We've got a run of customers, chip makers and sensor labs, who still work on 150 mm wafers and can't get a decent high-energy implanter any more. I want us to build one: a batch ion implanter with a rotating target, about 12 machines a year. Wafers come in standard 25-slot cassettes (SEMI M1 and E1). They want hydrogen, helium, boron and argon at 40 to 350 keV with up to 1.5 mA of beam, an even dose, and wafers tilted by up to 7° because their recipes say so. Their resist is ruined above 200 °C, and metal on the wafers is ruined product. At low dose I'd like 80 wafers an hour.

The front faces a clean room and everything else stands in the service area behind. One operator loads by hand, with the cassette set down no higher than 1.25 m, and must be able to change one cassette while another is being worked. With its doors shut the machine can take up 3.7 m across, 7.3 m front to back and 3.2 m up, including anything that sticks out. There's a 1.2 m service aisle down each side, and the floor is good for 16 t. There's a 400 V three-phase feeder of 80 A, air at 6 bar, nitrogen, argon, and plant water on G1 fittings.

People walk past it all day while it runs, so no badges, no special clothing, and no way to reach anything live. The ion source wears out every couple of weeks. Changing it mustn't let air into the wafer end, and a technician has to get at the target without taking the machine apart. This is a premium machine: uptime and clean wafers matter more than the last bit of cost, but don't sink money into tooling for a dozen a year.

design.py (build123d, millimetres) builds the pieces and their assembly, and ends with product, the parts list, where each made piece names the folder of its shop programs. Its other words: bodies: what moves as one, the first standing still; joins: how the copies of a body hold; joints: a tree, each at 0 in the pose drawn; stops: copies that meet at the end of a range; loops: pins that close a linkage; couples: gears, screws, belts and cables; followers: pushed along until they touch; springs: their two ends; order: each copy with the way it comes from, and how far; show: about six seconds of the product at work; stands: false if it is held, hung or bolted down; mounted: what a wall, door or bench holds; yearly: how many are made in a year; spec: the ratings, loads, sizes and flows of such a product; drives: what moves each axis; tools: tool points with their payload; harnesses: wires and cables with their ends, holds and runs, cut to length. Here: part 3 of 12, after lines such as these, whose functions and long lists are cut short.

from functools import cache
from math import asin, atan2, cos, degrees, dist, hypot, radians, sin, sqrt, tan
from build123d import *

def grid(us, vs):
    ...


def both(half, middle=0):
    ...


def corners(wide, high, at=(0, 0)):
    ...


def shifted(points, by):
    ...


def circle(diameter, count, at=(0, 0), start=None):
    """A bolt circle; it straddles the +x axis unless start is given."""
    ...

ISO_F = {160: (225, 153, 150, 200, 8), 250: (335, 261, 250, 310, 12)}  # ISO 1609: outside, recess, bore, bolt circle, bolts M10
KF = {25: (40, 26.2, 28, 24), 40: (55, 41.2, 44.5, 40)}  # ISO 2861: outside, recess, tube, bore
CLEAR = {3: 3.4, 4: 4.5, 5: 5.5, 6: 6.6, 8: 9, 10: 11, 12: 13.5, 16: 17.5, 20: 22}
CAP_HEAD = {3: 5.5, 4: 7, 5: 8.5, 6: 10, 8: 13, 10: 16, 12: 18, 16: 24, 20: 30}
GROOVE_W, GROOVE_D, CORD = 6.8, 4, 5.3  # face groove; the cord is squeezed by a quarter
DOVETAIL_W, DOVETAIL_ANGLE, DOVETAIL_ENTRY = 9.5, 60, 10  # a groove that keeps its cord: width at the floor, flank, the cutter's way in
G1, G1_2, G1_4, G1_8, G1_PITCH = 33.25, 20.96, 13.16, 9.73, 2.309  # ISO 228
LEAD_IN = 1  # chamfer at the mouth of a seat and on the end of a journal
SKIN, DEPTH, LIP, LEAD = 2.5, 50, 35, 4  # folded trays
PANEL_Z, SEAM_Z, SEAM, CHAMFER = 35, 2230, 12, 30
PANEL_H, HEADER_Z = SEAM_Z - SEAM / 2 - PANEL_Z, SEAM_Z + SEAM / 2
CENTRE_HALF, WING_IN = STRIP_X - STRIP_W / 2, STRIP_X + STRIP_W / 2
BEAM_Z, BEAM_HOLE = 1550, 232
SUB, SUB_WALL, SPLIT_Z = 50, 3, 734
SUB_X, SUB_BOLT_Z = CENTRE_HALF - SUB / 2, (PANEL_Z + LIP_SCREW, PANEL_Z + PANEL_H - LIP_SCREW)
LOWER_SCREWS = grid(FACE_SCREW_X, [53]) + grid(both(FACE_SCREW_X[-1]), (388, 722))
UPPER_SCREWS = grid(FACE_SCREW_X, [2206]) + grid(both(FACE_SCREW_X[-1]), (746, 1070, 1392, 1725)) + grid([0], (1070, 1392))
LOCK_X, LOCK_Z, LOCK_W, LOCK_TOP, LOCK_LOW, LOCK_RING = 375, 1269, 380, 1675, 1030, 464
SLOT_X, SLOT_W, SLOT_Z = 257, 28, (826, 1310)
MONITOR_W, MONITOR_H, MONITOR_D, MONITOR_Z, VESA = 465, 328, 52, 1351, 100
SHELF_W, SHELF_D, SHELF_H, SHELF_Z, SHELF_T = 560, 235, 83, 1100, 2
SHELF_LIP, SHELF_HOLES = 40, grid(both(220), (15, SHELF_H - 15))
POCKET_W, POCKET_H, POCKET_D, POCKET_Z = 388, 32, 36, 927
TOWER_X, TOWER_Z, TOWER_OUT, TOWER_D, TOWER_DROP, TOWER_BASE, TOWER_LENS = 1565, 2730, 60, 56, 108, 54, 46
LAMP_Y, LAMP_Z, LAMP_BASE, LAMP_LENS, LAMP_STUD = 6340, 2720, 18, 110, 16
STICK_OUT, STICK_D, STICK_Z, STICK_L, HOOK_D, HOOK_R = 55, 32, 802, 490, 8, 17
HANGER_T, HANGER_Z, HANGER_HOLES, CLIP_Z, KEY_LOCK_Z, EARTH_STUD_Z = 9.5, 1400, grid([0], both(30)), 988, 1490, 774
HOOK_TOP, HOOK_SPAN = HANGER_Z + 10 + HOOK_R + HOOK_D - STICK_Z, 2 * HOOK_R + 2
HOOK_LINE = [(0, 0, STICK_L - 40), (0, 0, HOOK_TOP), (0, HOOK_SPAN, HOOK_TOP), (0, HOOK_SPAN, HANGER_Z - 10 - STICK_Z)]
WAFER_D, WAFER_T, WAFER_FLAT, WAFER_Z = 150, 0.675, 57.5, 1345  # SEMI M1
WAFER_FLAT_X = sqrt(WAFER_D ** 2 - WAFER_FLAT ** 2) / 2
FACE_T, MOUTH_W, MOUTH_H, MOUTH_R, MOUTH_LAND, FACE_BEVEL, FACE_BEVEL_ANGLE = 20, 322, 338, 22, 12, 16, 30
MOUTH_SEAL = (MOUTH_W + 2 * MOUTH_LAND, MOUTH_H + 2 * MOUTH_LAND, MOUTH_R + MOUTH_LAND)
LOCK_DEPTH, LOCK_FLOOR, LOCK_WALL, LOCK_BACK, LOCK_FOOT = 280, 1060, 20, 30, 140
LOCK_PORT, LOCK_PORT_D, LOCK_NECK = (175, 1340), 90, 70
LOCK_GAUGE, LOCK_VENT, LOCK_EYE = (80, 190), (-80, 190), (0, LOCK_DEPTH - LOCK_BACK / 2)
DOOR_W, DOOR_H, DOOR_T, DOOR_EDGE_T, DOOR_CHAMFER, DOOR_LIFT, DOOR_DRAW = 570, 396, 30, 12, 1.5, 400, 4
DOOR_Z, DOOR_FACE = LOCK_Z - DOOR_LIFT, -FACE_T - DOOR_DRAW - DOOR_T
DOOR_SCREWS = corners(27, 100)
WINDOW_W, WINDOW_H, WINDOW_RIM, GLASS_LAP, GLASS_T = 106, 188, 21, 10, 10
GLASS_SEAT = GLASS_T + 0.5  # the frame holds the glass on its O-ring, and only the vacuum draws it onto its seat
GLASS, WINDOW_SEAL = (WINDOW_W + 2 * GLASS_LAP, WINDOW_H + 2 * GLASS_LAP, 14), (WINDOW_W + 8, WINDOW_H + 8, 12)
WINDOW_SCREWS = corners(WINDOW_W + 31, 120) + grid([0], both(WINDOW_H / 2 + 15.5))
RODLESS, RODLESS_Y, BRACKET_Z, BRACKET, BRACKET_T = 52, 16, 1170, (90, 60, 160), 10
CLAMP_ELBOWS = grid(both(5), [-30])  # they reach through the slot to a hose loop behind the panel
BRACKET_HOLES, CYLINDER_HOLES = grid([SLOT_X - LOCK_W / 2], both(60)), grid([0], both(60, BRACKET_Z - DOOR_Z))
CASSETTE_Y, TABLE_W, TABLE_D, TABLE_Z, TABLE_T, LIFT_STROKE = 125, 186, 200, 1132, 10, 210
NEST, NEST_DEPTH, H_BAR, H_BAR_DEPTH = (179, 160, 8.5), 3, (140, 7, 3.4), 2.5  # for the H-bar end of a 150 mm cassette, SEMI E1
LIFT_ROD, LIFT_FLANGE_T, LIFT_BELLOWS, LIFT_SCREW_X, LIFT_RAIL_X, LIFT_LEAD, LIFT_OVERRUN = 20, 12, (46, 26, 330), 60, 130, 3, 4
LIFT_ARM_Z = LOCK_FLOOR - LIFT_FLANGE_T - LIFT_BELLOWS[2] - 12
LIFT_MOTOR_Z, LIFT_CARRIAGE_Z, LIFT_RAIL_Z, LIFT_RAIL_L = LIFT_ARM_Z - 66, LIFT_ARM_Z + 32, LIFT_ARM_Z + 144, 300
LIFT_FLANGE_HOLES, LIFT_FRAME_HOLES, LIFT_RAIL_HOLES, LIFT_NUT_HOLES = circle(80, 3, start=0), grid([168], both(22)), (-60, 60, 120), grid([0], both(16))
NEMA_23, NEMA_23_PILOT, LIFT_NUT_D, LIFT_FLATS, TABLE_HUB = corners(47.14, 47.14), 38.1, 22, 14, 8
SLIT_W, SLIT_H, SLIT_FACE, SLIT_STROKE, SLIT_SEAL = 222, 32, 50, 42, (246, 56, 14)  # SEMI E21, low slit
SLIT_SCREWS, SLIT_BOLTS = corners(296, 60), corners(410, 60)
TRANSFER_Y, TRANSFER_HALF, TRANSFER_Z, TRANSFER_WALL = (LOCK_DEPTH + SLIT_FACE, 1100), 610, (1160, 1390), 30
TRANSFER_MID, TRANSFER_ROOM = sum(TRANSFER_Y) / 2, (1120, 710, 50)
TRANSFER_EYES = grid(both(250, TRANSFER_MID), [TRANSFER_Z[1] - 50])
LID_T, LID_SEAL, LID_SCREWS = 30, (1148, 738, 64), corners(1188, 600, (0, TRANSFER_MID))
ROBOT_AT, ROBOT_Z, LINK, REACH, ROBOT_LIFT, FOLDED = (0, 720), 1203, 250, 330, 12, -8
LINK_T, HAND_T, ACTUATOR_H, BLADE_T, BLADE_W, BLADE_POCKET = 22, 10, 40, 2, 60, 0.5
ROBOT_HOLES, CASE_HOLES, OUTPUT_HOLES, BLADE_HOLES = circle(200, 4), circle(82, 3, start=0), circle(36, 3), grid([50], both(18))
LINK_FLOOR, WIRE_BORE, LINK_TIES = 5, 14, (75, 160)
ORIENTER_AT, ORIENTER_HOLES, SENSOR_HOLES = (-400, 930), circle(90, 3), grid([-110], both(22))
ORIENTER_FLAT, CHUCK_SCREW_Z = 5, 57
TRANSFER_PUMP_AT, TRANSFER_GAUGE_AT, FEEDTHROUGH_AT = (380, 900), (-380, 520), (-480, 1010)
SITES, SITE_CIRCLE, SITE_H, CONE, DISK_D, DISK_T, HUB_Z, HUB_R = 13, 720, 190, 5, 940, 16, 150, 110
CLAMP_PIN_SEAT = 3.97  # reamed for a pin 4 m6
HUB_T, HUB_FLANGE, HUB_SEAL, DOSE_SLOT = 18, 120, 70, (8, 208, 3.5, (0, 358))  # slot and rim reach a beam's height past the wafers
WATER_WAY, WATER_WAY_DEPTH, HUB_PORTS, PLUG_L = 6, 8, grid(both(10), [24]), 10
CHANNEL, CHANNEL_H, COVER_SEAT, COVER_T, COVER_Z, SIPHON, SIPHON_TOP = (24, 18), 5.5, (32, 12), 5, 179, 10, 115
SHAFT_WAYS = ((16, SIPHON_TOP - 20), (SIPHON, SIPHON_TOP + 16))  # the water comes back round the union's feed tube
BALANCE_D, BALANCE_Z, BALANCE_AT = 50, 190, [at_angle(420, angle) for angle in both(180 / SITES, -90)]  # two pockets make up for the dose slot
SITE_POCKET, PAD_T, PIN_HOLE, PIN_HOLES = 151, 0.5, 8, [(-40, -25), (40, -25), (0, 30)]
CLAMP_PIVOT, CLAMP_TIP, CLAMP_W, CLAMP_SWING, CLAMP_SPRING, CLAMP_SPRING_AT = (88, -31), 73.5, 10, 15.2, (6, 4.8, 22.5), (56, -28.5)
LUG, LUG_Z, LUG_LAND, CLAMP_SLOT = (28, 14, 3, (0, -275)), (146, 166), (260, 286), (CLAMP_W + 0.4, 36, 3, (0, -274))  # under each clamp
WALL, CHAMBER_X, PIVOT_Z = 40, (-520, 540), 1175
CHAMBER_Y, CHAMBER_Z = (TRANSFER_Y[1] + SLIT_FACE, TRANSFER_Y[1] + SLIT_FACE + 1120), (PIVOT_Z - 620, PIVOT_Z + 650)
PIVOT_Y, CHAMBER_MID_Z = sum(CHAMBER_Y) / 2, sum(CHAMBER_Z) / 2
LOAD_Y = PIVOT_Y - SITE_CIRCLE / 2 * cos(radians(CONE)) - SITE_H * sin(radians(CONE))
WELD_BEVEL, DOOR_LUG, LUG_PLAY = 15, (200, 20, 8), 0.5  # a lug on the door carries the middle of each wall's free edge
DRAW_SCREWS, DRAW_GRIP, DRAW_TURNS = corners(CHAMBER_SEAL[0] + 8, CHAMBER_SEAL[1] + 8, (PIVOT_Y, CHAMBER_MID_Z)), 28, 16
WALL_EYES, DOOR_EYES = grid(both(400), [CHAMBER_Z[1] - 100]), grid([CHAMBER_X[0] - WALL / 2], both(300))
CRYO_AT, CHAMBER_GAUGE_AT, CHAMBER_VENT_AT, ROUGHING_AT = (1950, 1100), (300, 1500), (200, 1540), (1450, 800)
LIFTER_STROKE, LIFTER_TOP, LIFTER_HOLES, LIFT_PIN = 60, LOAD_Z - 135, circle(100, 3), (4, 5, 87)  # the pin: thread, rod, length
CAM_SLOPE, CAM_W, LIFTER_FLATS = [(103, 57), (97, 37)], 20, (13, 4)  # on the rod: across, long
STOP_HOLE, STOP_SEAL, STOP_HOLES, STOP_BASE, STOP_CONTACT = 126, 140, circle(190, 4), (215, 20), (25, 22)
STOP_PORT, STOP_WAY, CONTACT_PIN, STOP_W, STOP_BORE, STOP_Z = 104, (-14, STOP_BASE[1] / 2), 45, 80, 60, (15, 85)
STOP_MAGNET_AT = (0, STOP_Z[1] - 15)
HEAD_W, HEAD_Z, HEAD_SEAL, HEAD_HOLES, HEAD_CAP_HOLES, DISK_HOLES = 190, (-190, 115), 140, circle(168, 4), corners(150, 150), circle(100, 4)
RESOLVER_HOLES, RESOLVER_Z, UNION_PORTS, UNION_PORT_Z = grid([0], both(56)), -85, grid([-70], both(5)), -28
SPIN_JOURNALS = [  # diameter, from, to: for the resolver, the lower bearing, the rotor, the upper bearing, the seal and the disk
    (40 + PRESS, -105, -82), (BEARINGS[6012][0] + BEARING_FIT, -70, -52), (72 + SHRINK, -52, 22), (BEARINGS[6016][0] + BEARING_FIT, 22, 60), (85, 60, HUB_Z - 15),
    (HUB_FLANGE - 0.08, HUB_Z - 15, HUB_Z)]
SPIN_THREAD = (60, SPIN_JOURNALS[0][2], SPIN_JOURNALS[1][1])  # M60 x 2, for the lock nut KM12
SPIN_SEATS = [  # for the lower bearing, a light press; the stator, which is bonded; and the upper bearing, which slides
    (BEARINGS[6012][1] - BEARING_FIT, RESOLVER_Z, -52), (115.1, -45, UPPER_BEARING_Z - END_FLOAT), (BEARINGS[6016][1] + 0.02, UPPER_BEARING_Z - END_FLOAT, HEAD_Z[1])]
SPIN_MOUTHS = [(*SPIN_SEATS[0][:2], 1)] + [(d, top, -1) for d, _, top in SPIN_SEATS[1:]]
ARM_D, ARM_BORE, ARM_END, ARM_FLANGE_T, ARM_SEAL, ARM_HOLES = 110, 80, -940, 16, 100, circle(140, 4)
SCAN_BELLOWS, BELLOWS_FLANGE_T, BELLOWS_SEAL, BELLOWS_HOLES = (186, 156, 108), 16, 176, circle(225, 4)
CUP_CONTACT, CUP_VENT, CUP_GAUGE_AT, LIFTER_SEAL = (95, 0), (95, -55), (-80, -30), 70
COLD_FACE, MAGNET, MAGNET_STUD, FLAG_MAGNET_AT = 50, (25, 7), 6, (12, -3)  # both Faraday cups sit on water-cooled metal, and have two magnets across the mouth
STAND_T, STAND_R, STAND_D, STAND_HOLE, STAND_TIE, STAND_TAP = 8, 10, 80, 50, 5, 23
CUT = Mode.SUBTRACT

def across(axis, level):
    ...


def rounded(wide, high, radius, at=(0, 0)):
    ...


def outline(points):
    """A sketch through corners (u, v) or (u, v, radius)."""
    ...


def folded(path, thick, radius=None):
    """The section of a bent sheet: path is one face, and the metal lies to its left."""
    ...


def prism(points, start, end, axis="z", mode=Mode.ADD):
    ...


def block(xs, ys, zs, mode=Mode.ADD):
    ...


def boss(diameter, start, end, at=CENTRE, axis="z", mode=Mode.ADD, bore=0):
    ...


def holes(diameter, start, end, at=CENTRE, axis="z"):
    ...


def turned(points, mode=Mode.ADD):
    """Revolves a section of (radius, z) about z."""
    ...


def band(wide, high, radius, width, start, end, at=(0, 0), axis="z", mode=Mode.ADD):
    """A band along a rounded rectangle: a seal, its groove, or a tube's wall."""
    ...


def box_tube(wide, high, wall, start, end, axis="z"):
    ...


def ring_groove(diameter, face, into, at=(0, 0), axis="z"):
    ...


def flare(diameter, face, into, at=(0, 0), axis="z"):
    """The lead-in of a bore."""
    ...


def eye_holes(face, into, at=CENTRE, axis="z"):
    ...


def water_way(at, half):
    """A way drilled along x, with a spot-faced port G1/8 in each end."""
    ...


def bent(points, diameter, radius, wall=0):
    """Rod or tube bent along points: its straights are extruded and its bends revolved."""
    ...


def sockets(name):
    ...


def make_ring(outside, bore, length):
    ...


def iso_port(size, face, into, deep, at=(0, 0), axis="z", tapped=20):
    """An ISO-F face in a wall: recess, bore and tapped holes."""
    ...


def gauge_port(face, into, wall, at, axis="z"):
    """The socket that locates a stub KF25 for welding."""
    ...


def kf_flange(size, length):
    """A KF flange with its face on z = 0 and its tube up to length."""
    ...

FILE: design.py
@cache
def make_centre_post():
    with BuildPart() as p:
        box_tube(SUB, SUB, SUB_WALL, 0, PANEL_H)
        holes(5, *both(SUB / 2), [(x - SUB_X, z - PANEL_Z) for x, z in LOWER_SCREWS + UPPER_SCREWS if x > SUB_X], "y")
    return p.part


@cache
def make_centre_rail():
    with BuildPart() as p:
        box_tube(SUB, SUB, SUB_WALL, *both(CENTRE_HALF - SUB), "x")
        holes(5, -SUB / 2, 0, [(x, z - PANEL_Z - SUB / 2) for x, z in LOWER_SCREWS if abs(x) < SUB_X], "y")
    return p.part


@cache
def make_centre_mullion():
    with BuildPart() as p:
        box_tube(SUB, SUB, SUB_WALL, SUB / 2, PANEL_Z + PANEL_H - SUB - SPLIT_Z)
        holes(5, -SUB / 2, 0, [(0, z - SPLIT_Z) for x, z in UPPER_SCREWS if x == 0], "y")
    return p.part


@cache
def make_lower_centre_panel():
    with BuildPart() as p:
        block(both(CENTRE_HALF), (-SKIN, 0), (PANEL_Z, SPLIT_Z - 0.5))
        holes(CLEAR[5], -SKIN, 0, LOWER_SCREWS, "y")
    return p.part


@cache
def make_upper_centre_panel():
    with BuildPart() as p:
        block(both(CENTRE_HALF), (-SKIN, 0), (SPLIT_Z + 0.5, PANEL_Z + PANEL_H))
        holes(CLEAR[5], -SKIN, 0, UPPER_SCREWS, "y")
        holes(LOCK_RING + 8, -SKIN, 0, grid(both(LOCK_X), [LOCK_Z]), "y")
        for x in both(LOCK_X):
            block(both(LOCK_W / 2 + 2, x), (-SKIN, 0), (LOCK_LOW - 2, LOCK_TOP + 2), CUT)
            for slot in both(SLOT_X, x):
                block(both(SLOT_W / 2, slot), (-SKIN, 0), SLOT_Z, CUT)
    return p.part


@cache
def make_monitor():
    with BuildPart() as p:
        prism(rounded(MONITOR_W, MONITOR_H, 4), -MONITOR_D, -34, "y")
        prism(rounded(MONITOR_W - 120, MONITOR_H - 90, 20), -34, 0, "y")
        block(both(MONITOR_W / 2 - 9), (-MONITOR_D, 2 - MONITOR_D), both(MONITOR_H / 2 - 9), CUT)
        holes(4, -10, 0, corners(VESA, VESA), "y")  # VESA 100
    return p.part


@cache
def make_monitor_screen():
    with BuildPart() as p:
        block(both(MONITOR_W / 2 - 10.2), (0.5 - MONITOR_D, 2 - MONITOR_D), both(MONITOR_H / 2 - 10.2))
    return p.part


@cache
def make_shelf():
    half, fold = SHELF_W / 2, 2 * SHELF_T
    with BuildPart() as p:
        prism(folded([(0, 0), (0, SHELF_H), (-SHELF_D, SHELF_H), (-SHELF_D, 0), (SHELF_LIP - SHELF_D, 0)], SHELF_T), fold - half, half - fold, "x")
        prism(folded([(half, 0), (half, SHELF_H), (-half, SHELF_H), (-half, 0)], SHELF_T), fold - SHELF_D, -fold, "y")
        for side in (-1, 1):  # the sides bear on the panel
            block((side * half, side * (half - SHELF_T)), (-fold, 0), (0, SHELF_H - 3 * fold))
        holes(5, -SHELF_T, 0, SHELF_HOLES, "y")
    return p.part


@cache
def make_console_pocket():
    with BuildPart() as p:
        prism(rounded(POCKET_W + 20, POCKET_H + 20, 6), 0, POCKET_D + 4, "y")
        prism(rounded(POCKET_W + 2, POCKET_H + 2, 6.5), 0, POCKET_D, "y", CUT)
    return p.part


def lamp_arm(base):
    """Rosette, elbow and tube of a hanging lamp, with the lamp's base."""
    with BuildPart() as p:
        boss(TOWER_D, -10, 0, axis="y")
        chamfer(p.edges().sort_by(Axis.Y)[0], 5)
        boss(LAMP_STUD, 0, 14, axis="y")
        bent([(0, -10, 0), (0, -TOWER_OUT, 0), (0, -TOWER_OUT, -TOWER_DROP)], 20, 14)
        boss(TOWER_D, -TOWER_DROP - base, -TOWER_DROP, [(0, -TOWER_OUT)])
        holes(9, -10, 14, axis="y")
    return p.part


@cache
def make_tower_arm():
    return lamp_arm(TOWER_BASE)


@cache
def make_warning_lamp_arm():
    return lamp_arm(LAMP_BASE)


@cache
def make_lamp_nut():
    with BuildPart() as p:
        prism(circle(25, 6), 0, 6)
        holes(LAMP_STUD, 0, 6)
    return p.part


@cache
def make_stick_handle():
    with BuildPart() as p:
        boss(STICK_D, 0, STICK_L)
        chamfer(p.edges().filter_by(GeomType.CIRCLE), 3)
        holes(HOOK_D + 0.2, STICK_L - 40, STICK_L)
    return p.part


@cache
def make_stick_hook():
    with BuildPart() as p:
        bent(HOOK_LINE, HOOK_D, HOOK_R)
    return p.part


@cache
def make_stick_hanger():
    with BuildPart() as p:
        prism(rounded(50, 85, 5), -HANGER_T, 0, "y")
        prism(rounded(50, 32, 5, (0, -4)), -30, -HANGER_T, "y")
        holes(HOOK_D + 0.5, -10, 12, [(0, HOOK_SPAN - STICK_OUT)])
        holes(CLEAR[5], -HANGER_T, 0, HANGER_HOLES, "y")
    return p.part


@cache
def make_stick_clip():
    with BuildPart() as p:
        boss(STICK_D + 6, *both(7), [(0, -STICK_OUT)])
        block(both(9), (-STICK_OUT, 0), both(7))
        holes(STICK_D, *both(7), [(0, -STICK_OUT)])
        block(both(11), (-STICK_OUT - STICK_D, -STICK_OUT), both(7), CUT)
        holes(10, -STICK_OUT, -HANGER_T, axis="y")
        holes(CLEAR[5], -HANGER_T, 0, axis="y")
    return p.part


@cache
def make_earth_stud():
    with BuildPart() as p:
        prism(circle(20, 6), 0, 8)
        boss(5, -10, 10)
        boss(14, 10, 26)
    return p.part


@cache
def make_earth_nut():
    with BuildPart() as p:
        prism(circle(8 / cos(radians(30)), 6), 0, 4.7)  # ISO 4032 M5
        holes(5, 0, 4.7)
    return p.part


@cache
def make_key_lock():
    with BuildPart() as p:
        prism(rounded(32, 58, 10), 0, 16)
        boss(22, -14, 0)
        block(both(1), both(5), (10, 16), CUT)
    return p.part


@cache
def make_reset_button():
    with BuildPart() as p:
        turned([(0, -14), (11, -14), (11, 0), (15, 0), (15, 12, 2), (11, 12), (11, 16, 2), (0, 16)])
    return p.part


@cache
def make_emergency_stop_collar():
    with BuildPart() as p:
        turned([(0, -14), (11, -14), (11, 0), (34, 0), (34, 26), (31, 26), (29, 4), (0, 4)])
    return p.part


@cache
def make_emergency_stop_button():
    with BuildPart() as p:
        turned([(0, 4), (12, 4), (12, 26), (20, 26), (20, 40, 7), (0, 40)])
    return p.part


@cache
def make_key_switch():
    with BuildPart() as p:
        prism(rounded(50, 66, 4), 0, 2)
        boss(22, -14, 0)
        boss(29, 2, 14)
        block(both(1), both(5), (8, 14), CUT)
    return p.part


@cache
def make_contact_block():
    with BuildPart() as p:
        prism(rounded(30, 34, 4), 0, 40)
        holes(22, 0, 14)
    return p.part


@cache
def make_bulkhead(bore):
    with BuildPart() as p:
        prism(circle(52, 6), 0, 14)
        boss(G1, -35, 35)
        holes(bore, -35, 35)
    return p.part


@cache
def make_bulkhead_nut():
    with BuildPart() as p:
        prism(circle(52, 6), 0, 10)
        holes(G1, 0, 10)
    return p.part


# ---- Load locks ----
def slit(start, end, at=(0, WAFER_Z)):
    prism(rounded(SLIT_W + 8, SLIT_H, 5, at), start, end, "y", CUT)  # the round corners lie outside the clear width


@cache
def make_lock_body():
    low, top, back = LOCK_FLOOR + LOCK_BACK, LOCK_TOP - LOCK_WALL, LOCK_DEPTH - LOCK_BACK
    with BuildPart() as p:
        block(both(LOCK_W / 2), (0, LOCK_DEPTH), (LOCK_FLOOR, LOCK_TOP))
        prism(rounded(LOCK_W - 2 * LOCK_WALL, top - low, MOUTH_R, (0, (low + top) / 2)), 0, back, "y", CUT)
        prism(rounded(300, 72, 35, (0, WAFER_Z)), back, back + 12, "y", CUT)
        slit(back, LOCK_DEPTH)
        holes(8, LOCK_DEPTH, LOCK_DEPTH - 18, [(x, WAFER_Z + z) for x, z in SLIT_SCREWS], "y")
        holes(LOCK_PORT_D, -LOCK_W / 2, 0, [LOCK_PORT], "x")
        holes(LIFT_BELLOWS[1], LOCK_FLOOR, low, [(0, CASSETTE_Y)])
        holes(6, LOCK_FLOOR, LOCK_FLOOR + 16, [(x, CASSETTE_Y + y) for x, y in LIFT_FLANGE_HOLES + LIFT_FRAME_HOLES])
        holes(12, LOCK_FLOOR, LOCK_FLOOR + STAND_TAP, grid(both(LOCK_FOOT), [LOCK_DEPTH - STAND_HOLE]))
        holes(12, top, LOCK_TOP, [LOCK_GAUGE, LOCK_VENT])
        eye_holes(LOCK_TOP, -1, [LOCK_EYE])
    return p.part


@cache
def make_lock_face():
    middle, seal_h = (0, LOCK_Z), MOUTH_SEAL[1]
    with BuildPart() as groove:  # a dovetail keeps the cord in while the door is down
        band(*MOUTH_SEAL, DOVETAIL_W, -FACE_T, GROOVE_D - FACE_T + 1, middle, "y")
        mouth = groove.faces().sort_by(Axis.Y)[0]
        chamfer(mouth.edges(), GROOVE_D / tan(radians(DOVETAIL_ANGLE)), GROOVE_D, reference=mouth)
        split(bisect_by=across("y", GROOVE_D - FACE_T))
    with BuildPart() as p:
        prism([(0, LOCK_LOW), (0, LOCK_TOP), (FACE_BEVEL * tan(radians(FACE_BEVEL_ANGLE)) - FACE_T, LOCK_TOP), (-FACE_T, LOCK_TOP - FACE_BEVEL), (-FACE_T, LOCK_LOW)],
              *both(LOCK_W / 2), "x")
        with BuildSketch(across("y", -FACE_T)):  # the round flange's line, above and below the seal
            start = degrees(asin((seal_h / 2 + 12) / (LOCK_RING / 2 - 2)))
            for turn in (0, 180):
                with BuildLine(mode=Mode.PRIVATE):
                    line = CenterArc(middle, LOCK_RING / 2 - 2, turn + start, 180 - 2 * start)
                SlotArc(line, 4)
        extrude(amount=-2, mode=CUT)
        with BuildSketch(across("y", 0)) as flange:
            with Locations(middle):
                Circle(LOCK_RING / 2)
                Rectangle(LOCK_W, LOCK_RING + 2)
            fillet([v for v in flange.vertices() if abs(abs(v.X) - LOCK_W / 2) < 1e-4 and abs(v.Y - LOCK_Z) < LOCK_RING / 2], 8.5)
        extrude(amount=6)
        prism(rounded(MOUTH_W, MOUTH_H, MOUTH_R, middle), -FACE_T, 0, "y", CUT)
        add(groove.part, mode=CUT)
        holes(DOVETAIL_ENTRY, -FACE_T, GROOVE_D - FACE_T, [(0, LOCK_Z - seal_h / 2)], "y")
        holes(8, -FACE_T, 8 - FACE_T, grid([0], both(seal_h / 2 + 18, LOCK_Z)), "y")
    return p.part


@cache
def make_lock_neck():
    bore, tube = KF[40][3] / 2, KF[40][2] / 2
    with BuildPart() as p:
        kf_flange(40, 25)
        turned([(bore, 25), (tube, 25), (LOCK_PORT_D / 2 + 5, 50), (LOCK_PORT_D / 2 + 5, LOCK_NECK), (LOCK_PORT_D / 2, LOCK_NECK), (LOCK_PORT_D / 2, 54), (bore, 30)])
    return p.part


@cache
def make_vent_valve():
    with BuildPart() as p:
        boss(12, -10, 0)
        block(both(15), both(15), (0, 28))
        boss(28, 28, 70)
        boss(6.35, 15, 30, [(0, 14)], "y")
        holes(4, -10, 14)
        sockets("Vent valve")
    return p.part


@cache
def make_lock_gauge():
    with BuildPart() as p:
        boss(12, -10, 0)
        prism(circle(25, 6), 0, 10)
        turned([(0, 10), (9, 10), (9, 30), (21, 30), (21, 85, 3), (0, 85)])
        holes(5, -10, 28)
        sockets("Lock gauge")
    return p.part


@cache
def make_lock_door():
    with BuildPart() as p:
        block(both(DOOR_W / 2), (0, DOOR_EDGE_T), both(DOOR_H / 2))
        chamfer(p.edges().group_by(Axis.Y)[0], DOOR_CHAMFER)
        block(both(SLOT_X - 22), (DOOR_EDGE_T, DOOR_T), both(DOOR_H / 2))
        prism(rounded(WINDOW_W + 2 * GLASS_LAP + 1, WINDOW_H + 2 * GLASS_LAP + 1, 14), 0, GLASS_SEAT, "y", CUT)
        prism(rounded(WINDOW_W - 6, WINDOW_H - 6, 6), 0, DOOR_T, "y", CUT)
        band(*WINDOW_SEAL, GROOVE_W, GLASS_SEAT, GLASS_SEAT + GROOVE_D, axis="y", mode=CUT)
        holes(4, 0, 14, WINDOW_SCREWS, "y")
        holes(CLEAR[6], 0, DOOR_EDGE_T, [(slot + x, z) for slot in both(SLOT_X) for x, z in DOOR_SCREWS], "y")
    return p.part


@cache
def make_window_frame():
    with BuildPart() as p:
        prism(rounded(WINDOW_W + 2 * WINDOW_RIM, WINDOW_H + 2 * WINDOW_RIM, 20), -10, 0, "y")
        prism(rounded(WINDOW_W, WINDOW_H, 6), -10, 0, "y", CUT)
        holes(CLEAR[4], -10, 0, WINDOW_SCREWS, "y")
        holes(8, -10, -6, WINDOW_SCREWS, "y")
    return p.part


@cache
def make_door_window():
    with BuildPart() as p:
        prism(rounded(*GLASS), 0, GLASS_T, "y")
    return p.part


@cache
def make_door_cylinder():
    with BuildPart() as p:
        prism(rounded(RODLESS, RODLESS, 4, (0, RODLESS_Y + RODLESS / 2)), -100, DOOR_LIFT + 100)
        block(both(5), (RODLESS_Y, RODLESS_Y + 16), (-40, DOOR_LIFT + 40), CUT)
        holes(25, -40, DOOR_LIFT + 40, [(0, RODLESS_Y + RODLESS / 2)])
        holes(6, RODLESS_Y + RODLESS, RODLESS_Y + RODLESS - 12, CYLINDER_HOLES, "y")
        sockets("Door cylinder")
    return p.part


@cache
def make_door_slider():
    with BuildPart() as p:
        block(both(SLOT_W / 2 - 2), (-10, RODLESS_Y - 0.1), (-20, 40))
        block(both(4.9), (RODLESS_Y - 0.1, RODLESS_Y + 16), both(40))
        boss(24.8, -40, 40, [(0, RODLESS_Y + RODLESS / 2)])
        holes(8, -10, 1, axis="y")
    return p.part


@cache
def make_door_clamp():
    with BuildPart() as p:
        prism(rounded(38, 116, 3), -30.5, -6.5, "y")
        block(both(SLOT_W / 2 - 2), (-10, 0), both(58), CUT)
        boss(9, -10, RODLESS_Y - 3, CLAMP_ELBOWS, "y")
        boss(8, -40, CLAMP_ELBOWS[0][1], [(x, RODLESS_Y / 2) for x, _ in CLAMP_ELBOWS])
        holes(20, -30.5, -14, grid([0], both(30)), "y")
        holes(CLEAR[8], -30.5, -10, axis="y")
        holes(14, -30.5, -20, axis="y")
    return p.part


@cache
def make_door_clamp_piston():
    back = DOOR_FACE + DOOR_EDGE_T
    with BuildPart() as p:
        prism(rounded(38, 116, 3), back, back + 7.5, "y")
        boss(19.9, back + 7.5, -14 - DOOR_DRAW, grid([0], both(30)), "y")
        holes(14, back, back + 7.5, axis="y")
        holes(6, back, back + 7.5, DOOR_SCREWS, "y")
    return p.part


@cache
def make_cylinder_bracket():
    back, (wide, deep, long) = RODLESS_Y + RODLESS, BRACKET
    with BuildPart() as p:
        prism([(0, back), (wide, back), (wide, back + BRACKET_T), (BRACKET_T, back + BRACKET_T), (BRACKET_T, back + deep), (0, back + deep)], *both(long / 2))
        holes(CLEAR[6], back, back + BRACKET_T, BRACKET_HOLES, "y")
    return p.part


# ---- Cassette lifts ----
@cache
def make_cassette_table():
    with BuildPart() as p:
        prism(rounded(TABLE_W, TABLE_D, 6), -TABLE_T, NEST_DEPTH)
        boss(2 * LIFT_ROD, -TABLE_T - TABLE_HUB, -TABLE_T)
        block(both(LIFT_FLATS / 2), both(LIFT_ROD), (-TABLE_T - TABLE_HUB, -TABLE_T), CUT)  # keyed on the rod's flats
        prism(rounded(*NEST), 0, NEST_DEPTH, mode=CUT)
        prism(rounded(*H_BAR), -H_BAR_DEPTH, 0, mode=CUT)
        holes(CLEAR[6], -TABLE_T, 0)
        holes(11, -6.2, 0)
    return p.part


@cache
def make_lift_rod():
    top = TABLE_Z - TABLE_T - LIFT_ARM_Z
    with BuildPart() as p:
        turned([(0, 0), (24, 0), (24, 12), (LIFT_ROD / 2, 12, 1), (LIFT_ROD / 2, top), (0, top)])
        for side in (-1, 1):
            block((side * (LIFT_FLATS / 2 - 0.03), side * LIFT_ROD), both(LIFT_ROD), (top - TABLE_HUB - 1, top), CUT)
        holes(8, 0, 16)
        holes(6, top - 18, top)
    return p.part


@cache
def make_lift_bellows():
    return make_ring(*LIFT_BELLOWS)


@cache
def make_lift_flange():
    with BuildPart() as p:
        boss(96, -LIFT_FLANGE_T, 0, bore=LIFT_BELLOWS[1])
        ring_groove(50, 0, -1)
        holes(CLEAR[6], -LIFT_FLANGE_T, 0, LIFT_FLANGE_HOLES)
    return p.part


@cache
def make_lift_frame():
    x, low, stop = LIFT_RAIL_X, LIFT_MOTOR_Z, LIFT_ARM_Z - 24  # the arm finds its zero on the stop
    with BuildPart() as p:
        prism([(31, low), (x + 20, low), (x + 20, LOCK_FLOOR - 12, 11), (176, LOCK_FLOOR - 12), (176, LOCK_FLOOR), (x, LOCK_FLOOR), (x, stop, 11), (x - 32, stop),
               (x - 32, low + 15, 11), (31, low + 15)], -35, 35, "y")
        holes(CLEAR[6], LOCK_FLOOR - 12, LOCK_FLOOR, LIFT_FRAME_HOLES)
        holes(NEMA_23_PILOT + 0.1, low, low + 15, [(LIFT_SCREW_X, 0)])
        holes(5, low, low + 15, [(LIFT_SCREW_X + u, v) for u, v in NEMA_23])
        holes(4, x, x + 12, [(0, LIFT_RAIL_Z + z) for z in LIFT_RAIL_HOLES], "x")
    return p.part


def profile_rail(wide, high, length, places, screw):
    """A rail along y on z = 0, with a ball track in each flank."""
    with BuildPart() as p:
        block(both(wide / 2), both(length / 2), (0, high))
        for side in (-1, 1):
            block((side * wide / 2, side * (wide / 2 - 2)), both(length / 2), (0.45 * high, 0.7 * high), CUT)
        holes(CLEAR[screw], 0, high, grid([0], places))
        holes(CAP_HEAD[screw] + 1, high - screw - 1, high, grid([0], places))
    return p.part


def rail_carriage(rail, wide, length, top, points, screw):
    with BuildPart() as p:
        block(both(wide / 2), both(length / 2), (0.3 * rail[1], top))
        block(both(rail[0] / 2 + 0.05), both(length / 2), (0, rail[1] + 0.05), CUT)
        for side in (-1, 1):
            block((side * (rail[0] / 2 + 1), side * (rail[0] / 2 - 1.9)), both(length / 2), (0.45 * rail[1] + 0.05, 0.7 * rail[1] - 0.05))
        holes(screw, top - 2 * screw, top, points)
    return p.part


@cache
def make_lift_rail():
    return profile_rail(15, 15, LIFT_RAIL_L, LIFT_RAIL_HOLES, 4)


@cache
def make_lift_carriage():
    return rail_carriage((15, 15), 34, 61, 28, corners(26, 26), 4)

@cache
def make_lift_arm():
    x, up = LIFT_RAIL_X - 28, LIFT_CARRIAGE_Z - LIFT_ARM_Z
    top = LOCK_FLOOR - LIFT_ARM_Z - LIFT_STROKE - LIFT_OVERRUN  # its upright meets the lock's floor, the upper stop
    with BuildPart() as p:
        prism([(-25, -20), (x, -20), (x, top), (x - 10, top), (x - 10, 0, 9), (-25, 0)], -25, 25, "y")
        holes(CLEAR[8], -20, 0)
        holes(LIFT_NUT_D, -20, 0, [(LIFT_SCREW_X, 0)])
        holes(4, -20, 0, [(LIFT_SCREW_X + u, v) for u, v in LIFT_NUT_HOLES])
        holes(CLEAR[4], x - 10, x, corners(26, 26, (0, up)), "x")
    return p.part


@cache
def make_lift_motor():
    with BuildPart() as p:
        prism(rounded(57, 57, 4), -5, 0)
        prism(circle(60, 8), -100, -5)
        boss(NEMA_23_PILOT, 0, 1.6)
        holes(12.1, -70, 1.6)
        holes(5.2, -5, 0, NEMA_23)
        sockets("Lift motor")
    return p.part


@cache
def make_lift_spindle():
    with BuildPart() as p:
        boss(12, -69.9, LIFT_STROKE + 100)
    return p.part


@cache
def make_lift_nut():
    with BuildPart() as p:
        boss(42, 0, 6)
        boss(LIFT_NUT_D - 0.04, -24, 0)
        holes(12.1, -24, 6)
        holes(CLEAR[4], 0, 6, LIFT_NUT_HOLES)
    return p.part


# ---- Transfer chamber ----
@cache
def make_slit_valve():
    with BuildPart() as p:
        block(both(163), (0, SLIT_FACE), (-93, 56))
        block(both(220), (SLIT_FACE - 12, SLIT_FACE), both(44))
        block(both(66), (2, SLIT_FACE - 2), (-270, -93))
        block(both(SLIT_W / 2 + 13), (12, SLIT_FACE - 12), (-24 - SLIT_STROKE, 24), CUT)
        slit(0, SLIT_FACE, (0, 0))
        for face in (0, SLIT_FACE - GROOVE_D):
            band(*SLIT_SEAL, GROOVE_W, face, face + GROOVE_D, axis="y", mode=CUT)
        holes(CLEAR[8], 0, SLIT_FACE, SLIT_SCREWS + SLIT_BOLTS, "y")
        holes(15, SLIT_FACE - 17, SLIT_FACE, SLIT_SCREWS, "y")
        sockets("Slit valve")
    return p.part


@cache
def make_slit_gate():
    with BuildPart() as p:
        prism(rounded(SLIT_W + 20, SLIT_H + 16, 6), 12.05, SLIT_FACE - 12.05, "y")
    return p.part


@cache
def make_transfer_chamber():
    (front, back), (low, top), middle = TRANSFER_Y, TRANSFER_Z, (0, TRANSFER_MID)
    floor = low + TRANSFER_WALL
    with BuildPart() as p:
        block(both(TRANSFER_HALF), TRANSFER_Y, TRANSFER_Z)
        prism(rounded(*TRANSFER_ROOM, middle), floor, top, mode=CUT)
        band(*LID_SEAL, GROOVE_W, top - GROOVE_D, top, middle, mode=CUT)
        holes(8, top - 20, top, LID_SCREWS)
        for x in both(LOCK_X):
            slit(front, front + TRANSFER_WALL, (x, WAFER_Z))
            holes(8, front, front + 18, [(x + u, WAFER_Z + v) for u, v in SLIT_BOLTS], "y")
        slit(back - TRANSFER_WALL, back)
        holes(8, back - 18, back, [(u, WAFER_Z + v) for u, v in SLIT_SCREWS], "y")
        for at, bore, groove, points, screw in ((ROBOT_AT, 110, HEAD_SEAL, ROBOT_HOLES, 8), (ORIENTER_AT, 30, 50, ORIENTER_HOLES, 6)):
            holes(bore, low, floor, [at])
            ring_groove(groove, low, 1, at)
            holes(screw, low, low + 20, [(at[0] + u, at[1] + v) for u, v in points])
        holes(5, floor - 14, floor, [(ORIENTER_AT[0] + u, ORIENTER_AT[1] + v) for u, v in SENSOR_HOLES])
        iso_port(160, low, 1, TRANSFER_WALL, TRANSFER_PUMP_AT)
        gauge_port(low, 1, TRANSFER_WALL, TRANSFER_GAUGE_AT)
        holes(12, low, floor, [FEEDTHROUGH_AT])
        holes(12, low, low + STAND_TAP, stand_holes("Transfer stand"))
        for side in (-1, 1):
            eye_holes(side * TRANSFER_HALF, -side, TRANSFER_EYES, "x")
    return p.part


@cache
def make_transfer_lid():
    with BuildPart() as p:
        block(both(TRANSFER_HALF), (TRANSFER_Y[0] + 1, TRANSFER_Y[1] - 1), (0, LID_T))
        holes(CLEAR[8], 0, LID_T, LID_SCREWS)
        holes(12, LID_T - 20, LID_T, grid(both(400), [TRANSFER_MID]))  # for eye bolts
    return p.part


@cache
def make_robot_column():
    with BuildPart() as p:
        boss(220, -15, 0)
        boss(176, -400, -15)
        holes(90.1, -200, 0)
        holes(CLEAR[8], -15, 0, ROBOT_HOLES)
        sockets("Robot column")
    return p.part


@cache
def make_robot_quill():
    with BuildPart() as p:
        boss(90, -200, ROBOT_Z - TRANSFER_Z[0] - 6)
        holes(50.1, -100, 50)
    return p.part


@cache
def make_robot_shaft():
    top = ROBOT_Z - TRANSFER_Z[0]
    with BuildPart() as p:
        boss(50, -100, top, bore=WIRE_BORE)
        holes(5, top - 12, top, OUTPUT_HOLES)
    return p.part


def output_seat(thick):
    """Counterbored holes over an actuator's output, and the way for its wires."""
    holes(CLEAR[5], 0, thick, OUTPUT_HOLES)
    holes(10, 4, thick, OUTPUT_HOLES)
    holes(WIRE_BORE, 0, thick)


@cache
def make_robot_link(thick=LINK_T):
    with BuildPart() as p:
        with BuildSketch():
            with Locations((LINK / 2, 0)):
                SlotCenterToCenter(LINK, 94)
        extrude(amount=thick)
        prism(rounded(LINK - 90, 74, 12, (LINK / 2 - 8, 0)), LINK_FLOOR, thick, mode=CUT)
        with BuildSketch(across("z", LINK_FLOOR)):  # the wires' way from bore to bore
            with Locations((LINK / 2, 0)):
                SlotCenterToCenter(LINK, WIRE_BORE + 2)
        extrude(amount=thick, mode=CUT)
        holes(4, 0, LINK_FLOOR, grid(LINK_TIES, both(5)))  # for cable ties
        output_seat(thick)
        holes(4, thick - 14, thick, [(LINK + u, v) for u, v in CASE_HOLES])
    return p.part


@cache
def make_arm_actuator():
    with BuildPart() as p:
        boss(92, 0, 6)
        boss(70, 6, ACTUATOR_H - 3)
        holes(50.1, 16, ACTUATOR_H)
        holes(WIRE_BORE, 0, 16)
        holes(CLEAR[4], 0, 6, CASE_HOLES)
    return p.part


@cache
def make_arm_actuator_output():
    with BuildPart() as p:
        boss(50, 16 - ACTUATOR_H, 0, bore=WIRE_BORE)
        holes(5, -12, 0, OUTPUT_HOLES)
    return p.part


@cache
def make_wrist_plate():
    with BuildPart() as p:
        prism([(-32, -32, 30), (60, -32, 4), (60, 32, 4), (-32, 32, 30)], 0, HAND_T)
        output_seat(HAND_T)
        holes(4, 0, HAND_T, BLADE_HOLES)
    return p.part


@cache
def make_end_effector():
    half, tip = BLADE_W / 2, REACH + 80
    with BuildPart() as p:
        prism([(40, -half, 4), (tip, -half, 6), (tip, -15, 4), (REACH - 20, -15, 14), (REACH - 20, 15, 14), (tip, 15, 4), (tip, half, 6), (40, half, 4)], 0, BLADE_T)
        holes(SITE_POCKET, BLADE_T - BLADE_POCKET, BLADE_T, [(REACH, 0)])  # wafer pocket 150
        holes(CLEAR[4], 0, BLADE_T, BLADE_HOLES)
    return p.part


@cache
def make_orienter_motor():
    with BuildPart() as p:
        boss(106, -12, 0)
        boss(56, -70, -12)
        prism(rounded(40, 40, 4), -152, -70)
        holes(12.1, -60, 0)
        holes(CLEAR[6], -12, 0, ORIENTER_HOLES)
        sockets("Orienter motor")
    return p.part


@cache
def make_orienter_shaft():
    with BuildPart() as p:
        boss(12, -60, 70)
        block(both(6), (ORIENTER_FLAT, 6), (50, 70), CUT)
    return p.part


@cache
def make_orienter_chuck():
    top, bore = WAFER_Z - TRANSFER_Z[0], 6.01
    with BuildPart() as p:
        turned([(bore, 45), (14, 45), (14, 72), (13, 76), (13, top), (9, top), (9, top - 1), (0, top - 1), (0, 70), (bore, 70)])
        holes(2, -14, 14, [(0, 68)], "x")  # vents the bore
        holes(4, 0, 14, [(0, CHUCK_SCREW_Z)], "y")
    return p.part


@cache
def make_signal_feedthrough():
    with BuildPart() as p:
        boss(12, -TRANSFER_WALL - 4, 0)
        prism(circle(25, 6), 0, 10)
        sockets("Signal feedthrough")
    return p.part


@cache
def make_edge_sensor():
    level = WAFER_Z - TRANSFER_Z[0] - TRANSFER_WALL
    with BuildPart() as p:
        block((-122, -98), both(30), (0, 4))
        prism([(-122, 4), (-98, 4), (-98, level - 35), (-60, level - 35), (-60, level - 16), (-98, level - 16), (-98, level + 16), (-60, level + 16), (-60, level + 35),
             (-122, level + 35)], -10, 10, "y")
        holes(CLEAR[5], 0, 4, SENSOR_HOLES)
    return p.part


# ---- Process chamber ----
@cache
def make_chamber_floor():
    with BuildPart() as p:
        block(CHAMBER_X, CHAMBER_Y, (0, WALL))
        holes(52, 0, WALL, [(0, LOAD_Y)])
        ring_groove(LIFTER_SEAL, 0, 1, (0, LOAD_Y))
        holes(8, 0, 20, [(x, LOAD_Y + y) for x, y in LIFTER_HOLES])
        holes(12, 0, STAND_TAP, stand_holes("Chamber stand"))
        holes(8, CHAMBER_X[0], CHAMBER_X[0] + 24, shifted(DRAW_SCREWS[::2], (0, -CHAMBER_Z[0])), "x")
    return p.part


@cache
def make_chamber_roof():
    with BuildPart() as p:
        block(CHAMBER_X, CHAMBER_Y, (-WALL, 0))
        gauge_port(0, -1, WALL, CHAMBER_GAUGE_AT)
        holes(12, -WALL, 0, [CHAMBER_VENT_AT])
        holes(8, CHAMBER_X[0], CHAMBER_X[0] + 24, shifted(DRAW_SCREWS[1::2], (0, -CHAMBER_Z[1])), "x")
        holes(16, -28, 0, corners(900, 1000, (0, PIVOT_Y)))  # for eye bolts
    return p.part


@cache
def make_chamber_front():
    with BuildPart() as p:
        block(CHAMBER_X, (0, WALL), (CHAMBER_Z[0] + WALL, CHAMBER_Z[1] - WALL))
        chamfer(p.edges().filter_by(Axis.X).group_by(Axis.Y)[0], WELD_BEVEL)
        slit(0, WALL)
        holes(STOP_HOLE, 0, WALL, [(0, BEAM_Z)], "y")
        ring_groove(STOP_SEAL, 0, 1, (0, BEAM_Z), "y")
        holes(8, 0, 20, shifted(SLIT_BOLTS, (0, WAFER_Z)), "y")
        holes(8, 0, 29, shifted(STOP_HOLES, (0, BEAM_Z)), "y")
        eye_holes(0, 1, WALL_EYES, "y")
    return p.part


@cache
def make_chamber_back():
    with BuildPart() as p:
        block(CHAMBER_X, (-WALL, 0), (CHAMBER_Z[0] + WALL, CHAMBER_Z[1] - WALL))
        chamfer(p.edges().filter_by(Axis.X).group_by(Axis.Y)[-1], WELD_BEVEL)
        holes(100, -WALL, 0, [(0, BEAM_Z)], "y")
        eye_holes(0, -1, WALL_EYES, "y")
    return p.part


@cache
def make_chamber_end():
    with BuildPart() as p:
        block((-WALL, 0), (CHAMBER_Y[0] + WALL, CHAMBER_Y[1] - WALL), (CHAMBER_Z[0] + WALL, CHAMBER_Z[1] - WALL))
        chamfer(p.faces().sort_by(Axis.X)[-1].edges(), WELD_BEVEL)
        holes(ISO_F[250][2], -WALL, 0, [CRYO_AT], "x")
        holes(KF[40][3], -WALL, 0, [ROUGHING_AT], "x")
        eye_holes(0, -1, shifted(WALL_EYES, (PIVOT_Y, 0)), "x")
    return p.part


@cache
def make_beam_stop_base():
    wide, thick = STOP_BASE
    with BuildPart() as p:
        boss(wide, 0, thick)
        holes(CLEAR[8], 0, thick, STOP_HOLES)
        water_way(STOP_WAY, STOP_PORT)
        holes(8, 0, 13)
        holes(12, 0, thick, [STOP_CONTACT])
    return p.part


@cache
def make_current_feedthrough():
    with BuildPart() as p:
        boss(12, -16, 0)
        prism(circle(25, 6), 0, 10)
        boss(3, -CONTACT_PIN, 0)
        sockets("Current feedthrough")
    return p.part


@cache
def make_beam_stop():
    with BuildPart() as p:
        boss(COLD_FACE, 0, STOP_Z[0])
        prism(rounded(STOP_W, STOP_W, 12), *STOP_Z)
        holes(STOP_BORE, STOP_Z[0] + 15, STOP_Z[1])
        holes(8, 0, 14)
        holes(4, *both(STOP_W / 2), [STOP_MAGNET_AT], "x")
    return p.part


@cache
def make_standoff():
    with BuildPart() as p:
        boss(12, 0, 25)
        boss(4, -6, 0)
        holes(4, 13, 25)
    return p.part


def air_feedthrough(name, stroke, guide):
    """An air cylinder under a flange on z = 0, with a guide tube and bellows above it."""
    with BuildPart() as p:
        boss(120, -15, 0)
        prism(rounded(47, 47, 6), -stroke - 140, -15)
        boss(50, 0, guide)
        holes(16.1, -stroke - 60, guide)
        holes(CLEAR[8], -15, 0, LIFTER_HOLES)
        sockets(name)
    return p.part


def feedthrough_rod(low, top):
    with BuildPart() as p:
        boss(16, low, top)
        holes(8, top - 16, top)
    return p.part


@cache
def make_lifter_cylinder():
    return air_feedthrough("Lifter cylinder", LIFTER_STROKE, 600)


@cache
def make_lifter_rod():
    wide, high = LIFTER_FLATS
    with BuildPart() as p:
        add(feedthrough_rod(CHAMBER_Z[0] - LIFTER_STROKE - 60 - LIFTER_TOP, high))
        for side in (-1, 1):
            block((side * (wide / 2 - 0.03), side * wide), both(wide), (-1, high), CUT)
    return p.part


@cache
def make_lifter_head():
    """Carries the three pins, and the cam that opens the clamp before they reach the wafer."""
    with BuildPart() as p:
        prism([(-50, -35, 8), (50, -35, 8), (50, -15, 8), (CAM_W / 2, 30, 20), *grid(both(-CAM_W / 2), [112]), (-CAM_W / 2, 30, 20), (-50, -15, 8)], 0, 10)
        prism([(CAM_SLOPE[1][0], 10), (112, 10), (112, 57), *CAM_SLOPE], *both(CAM_W / 2), "x")
        prism(rounded(LIFTER_FLATS[0], 20, 3.5), 0, LIFTER_FLATS[1], mode=CUT)  # keyed on the rod's flats
        holes(CLEAR[8], 0, 10)
        holes(LIFT_PIN[0], 0, 10, PIN_HOLES)
    return p.part


@cache
def make_lift_pin():
    spigot, rod, length = LIFT_PIN
    with BuildPart() as p:
        turned([(0, 0), (spigot / 2, 0), (spigot / 2, 8), (1.5, 8), (1.5, 10), (rod / 2, 10), (rod / 2, length, 1.5), (0, length)])
        chamfer(p.faces().sort_by(Axis.Z)[0].edges(), LEAD_IN / 2)
    return p.part


# ---- Disk. A site has z = 0 on its pad and y toward the spin axis ----
SITE_PLACES = [Rot(0, 0, k * 360 / SITES) * Pos(0, -SITE_CIRCLE / 2, SITE_H) * Rot(-CONE, 0, 0) for k in range(SITES)]


def disk_face(radius):
    return SITE_H + 1.5 + (radius - SITE_CIRCLE / 2) * tan(radians(CONE))


# The mouths of the two drilled ways, in the rim, with z inward
WAY_MOUTHS = [Pos(x, DISK_D / 2 - 1, disk_face(DISK_D / 2 - 1) - WATER_WAY_DEPTH) * Rot(90 + CONE, 0, 0) for x, _ in HUB_PORTS]
WAY_LENGTH = DISK_D / 2 - HUB_PORTS[0][1]
DISK_SECTION = [(0, HUB_Z), (HUB_FLANGE / 2, HUB_Z), (HUB_FLANGE / 2, HUB_Z - 4), (HUB_R, HUB_Z - 4), (HUB_R + 10, disk_face(HUB_R + 10) - DISK_T),
                (LUG_LAND[0], disk_face(LUG_LAND[0]) - DISK_T), *grid(LUG_LAND, LUG_Z[1:]), *[(r, disk_face(r) - DISK_T) for r in (LUG_LAND[1] + 4, DISK_D / 2)],
                (DISK_D / 2, disk_face(DISK_D / 2)), (HUB_R, disk_face(HUB_R)), (HUB_R - 10, HUB_Z + HUB_T), (0, HUB_Z + HUB_T)]


def under_pads(wide, gap):
    """A band along the pitch circle, open at the dose slot."""
    with BuildSketch() as sketch:
        Circle((SITE_CIRCLE + wide) / 2)
        Circle((SITE_CIRCLE - wide) / 2, mode=CUT)
        Rectangle(gap, DISK_D, align=(Align.CENTER, Align.MIN), mode=CUT)
        fillet(sketch.vertices(), 3.5)
    return sketch.sketch


def at_each_site(shape):
    with BuildSketch() as sketch:
        with PolarLocations(0, SITES):
            add(outline(rounded(*shape)))
    return sketch.sketch


@cache
def make_disk():
    with BuildPart() as site:
        boss(SITE_POCKET, -PAD_T, 8)  # wafer pocket 151
        boss(PIN_HOLE, -20, 0, PIN_HOLES)
        boss(CLAMP_PIN_SEAT, -LUG[0] / 2, LUG[0] / 2, [CLAMP_PIVOT], "x")
        boss(CLAMP_SPRING[0] + 1, -20, CLAMP_SPRING_AT[1] + CLAMP_SPRING[2], [(0, CLAMP_SPRING_AT[0])])
    with BuildPart() as p:
        turned(DISK_SECTION)
        extrude(across("z", LUG_Z[0]) * at_each_site(LUG), LUG_Z[1] - LUG_Z[0])
        extrude(across("z", LUG_Z[0]) * at_each_site(CLAMP_SLOT), 2 * DISK_T + 10, mode=CUT)
        add([at * solid for at in SITE_PLACES for solid in site.solids()], mode=CUT)
        prism(rounded(*DOSE_SLOT), HUB_Z, disk_face(DISK_D / 2), mode=CUT)
        holes(BALANCE_D, HUB_Z, BALANCE_Z, BALANCE_AT)
        holes(CLEAR[10], HUB_Z, HUB_Z + HUB_T, DISK_HOLES)
        extrude(across("z", COVER_Z) * under_pads(*COVER_SEAT), -DISK_T, mode=CUT)
        extrude(across("z", COVER_Z) * under_pads(*CHANNEL), CHANNEL_H, mode=CUT)
        holes(WATER_WAY + 1, HUB_Z, HUB_Z + 9, HUB_PORTS)
        with Locations(*[mouth * Pos(0, 0, -3) for mouth in WAY_MOUTHS]):
            Cylinder(WATER_WAY / 2, WAY_LENGTH + 3, align=(Align.CENTER, Align.CENTER, Align.MIN), mode=CUT)
    return p.part


@cache
def make_disk_cover():
    with BuildPart() as p:
        extrude(under_pads(COVER_SEAT[0] - 0.4, COVER_SEAT[1] + 0.4), -COVER_T)
    return p.part


@cache
def make_disk_plug():
    return make_ring(WATER_WAY, 0, PLUG_L)


@cache
def make_wafer_pad():
    with BuildPart() as p:
        boss(WAFER_D - 2, -PAD_T, 0)
        block((WAFER_FLAT_X - 1, WAFER_D), both(WAFER_FLAT), (-PAD_T, 0), CUT)  # the wafer covers all of it
        holes(9, -PAD_T, 0, PIN_HOLES)
        block(both(CLAMP_W / 2 + 1), (69, WAFER_D), (-PAD_T, 0), CUT)
    return p.part


@cache
def make_wafer():
    with BuildPart() as p:
        boss(WAFER_D, 0, WAFER_T)
        block((WAFER_FLAT_X, WAFER_D), both(WAFER_FLAT), (0, WAFER_T), CUT)
    return p.part


@cache
def make_wafer_clamp():
    """Its centre of mass lies just above the pin, so the spin shuts it."""
    with BuildPart() as p:
        prism([(CLAMP_TIP, WAFER_T), (77, WAFER_T, 3), (82, -8, 3), (82, -27, 3), (40, -27), (40, -32), (84, -32, 3), (86, -60), (102, -60, 3), (102, -53, 3), (92, -51, 3),
               (93, -18), (84, 3.5), (CLAMP_TIP, 3.5)], *both(CLAMP_W / 2), "x")
        holes(4.1, *both(CLAMP_W / 2), [CLAMP_PIVOT], "x")
        holes(CLAMP_SPRING[0] + 1, CLAMP_SPRING_AT[1], -27, [(0, CLAMP_SPRING_AT[0])])
    return p.part


@cache
def make_clamp_spring():
    return make_ring(*CLAMP_SPRING)


# ---- Spin head ----
@cache
def make_spin_housing():
    low, top = HEAD_Z
    with BuildPart() as p:
        prism(rounded(HEAD_W, HEAD_W, 12), low, top)
        for bore in [(152, low, RESOLVER_Z), (86, low, top), *SPIN_SEATS]:
            holes(*bore)
        for mouth in SPIN_MOUTHS:
            flare(*mouth)
        ring_groove(HEAD_SEAL, top, -1)
        holes(8, top - 20, top, HEAD_HOLES)
        holes(6, low, low + 16, HEAD_CAP_HOLES)
        holes(5, RESOLVER_Z, RESOLVER_Z + 15, RESOLVER_HOLES)
        holes(10, -HEAD_W / 2, 24 - HEAD_W / 2, ARM_HOLES, "x")
        holes(70, -HEAD_W / 2, -61, axis="x")  # wires and water from the arm
        holes(20, low, 0, [(-72, 0)])
        holes(25, -61, -50, [(0, 22)], "x")
    return p.part


@cache
def make_spin_cap():
    with BuildPart() as p:
        prism(rounded(HEAD_W, HEAD_W, 12), -12, 0)
        ring_groove(BELLOWS_SEAL, 0, -1)
        holes(CLEAR[6], -12, 0, HEAD_CAP_HOLES)
    return p.part


@cache
def make_spin_shaft():
    foot = SPIN_JOURNALS[-1][1]
    with BuildPart() as p:
        for journal in [*SPIN_JOURNALS, SPIN_THREAD]:
            boss(*journal)
        holes(20, -105, -85)
        for d, top in SHAFT_WAYS:
            holes(d, -85, top)
        for port, level in zip(HUB_PORTS, (SIPHON_TOP + 9, SIPHON_TOP - 30)):
            way = Vector(*port, HUB_Z - level)
            with Locations(Plane((0, 0, level), z_dir=way)):
                Cylinder(WATER_WAY / 2, way.length + 6, align=(Align.CENTER, Align.CENTER, Align.MIN), mode=CUT)
        ring_groove(HUB_SEAL, HUB_Z, -1)
        holes(10, foot, HUB_Z, DISK_HOLES)
    return p.part


def fluid_seal(shaft, body, length, flange, points):
    """A magnetic-fluid seal cartridge: its flange stands on z = 0, its body below."""
    with BuildPart() as p:
        boss(flange, 0, 15)
        boss(body - 0.1, -length, 0)
        holes(shaft + 0.2, -length, 15)
        holes(body - 14, -length, 2 - length)
        holes(CLEAR[8], 0, 15, points)
    return p.part


@cache
def make_spin_seal():
    return fluid_seal(85, 125, HEAD_Z[1] - 60, 184, HEAD_HOLES)


@cache
def make_resolver():
    with BuildPart() as p:
        boss(126, -20, 0, bore=61)
        holes(CLEAR[5], -20, 0, RESOLVER_HOLES)
    return p.part


@cache
def make_water_union():
    with BuildPart() as p:
        boss(126, -8, 0)
        boss(60, -75, -8)
        block((-74, -25), both(10), (-68, UNION_PORT_Z))
        holes(30.1, -62, 0)
        holes(64, -1, 0)
        holes(CLEAR[5], -8, 0, RESOLVER_HOLES)
        for (x, y), z in zip(UNION_PORTS, (-56, -34)):
            holes(5, x, 0, [(y, z)], "x")
            holes(4, z, UNION_PORT_Z, [(x, y)])
    return p.part


@cache
def make_water_union_rotor():
    top = SIPHON_TOP - RESOLVER_Z + 20
    with BuildPart() as p:
        boss(30, -50, 0)
        boss(20, 0, 16)
        holes(15, -40, 16)
        holes(6, -15, 15, [(0, -34)], "x")
        boss(30, -38, -30, mode=CUT, bore=24)
        boss(SIPHON - 0.1, -40, top)
        holes(SIPHON - 2, -50, top)
    return p.part
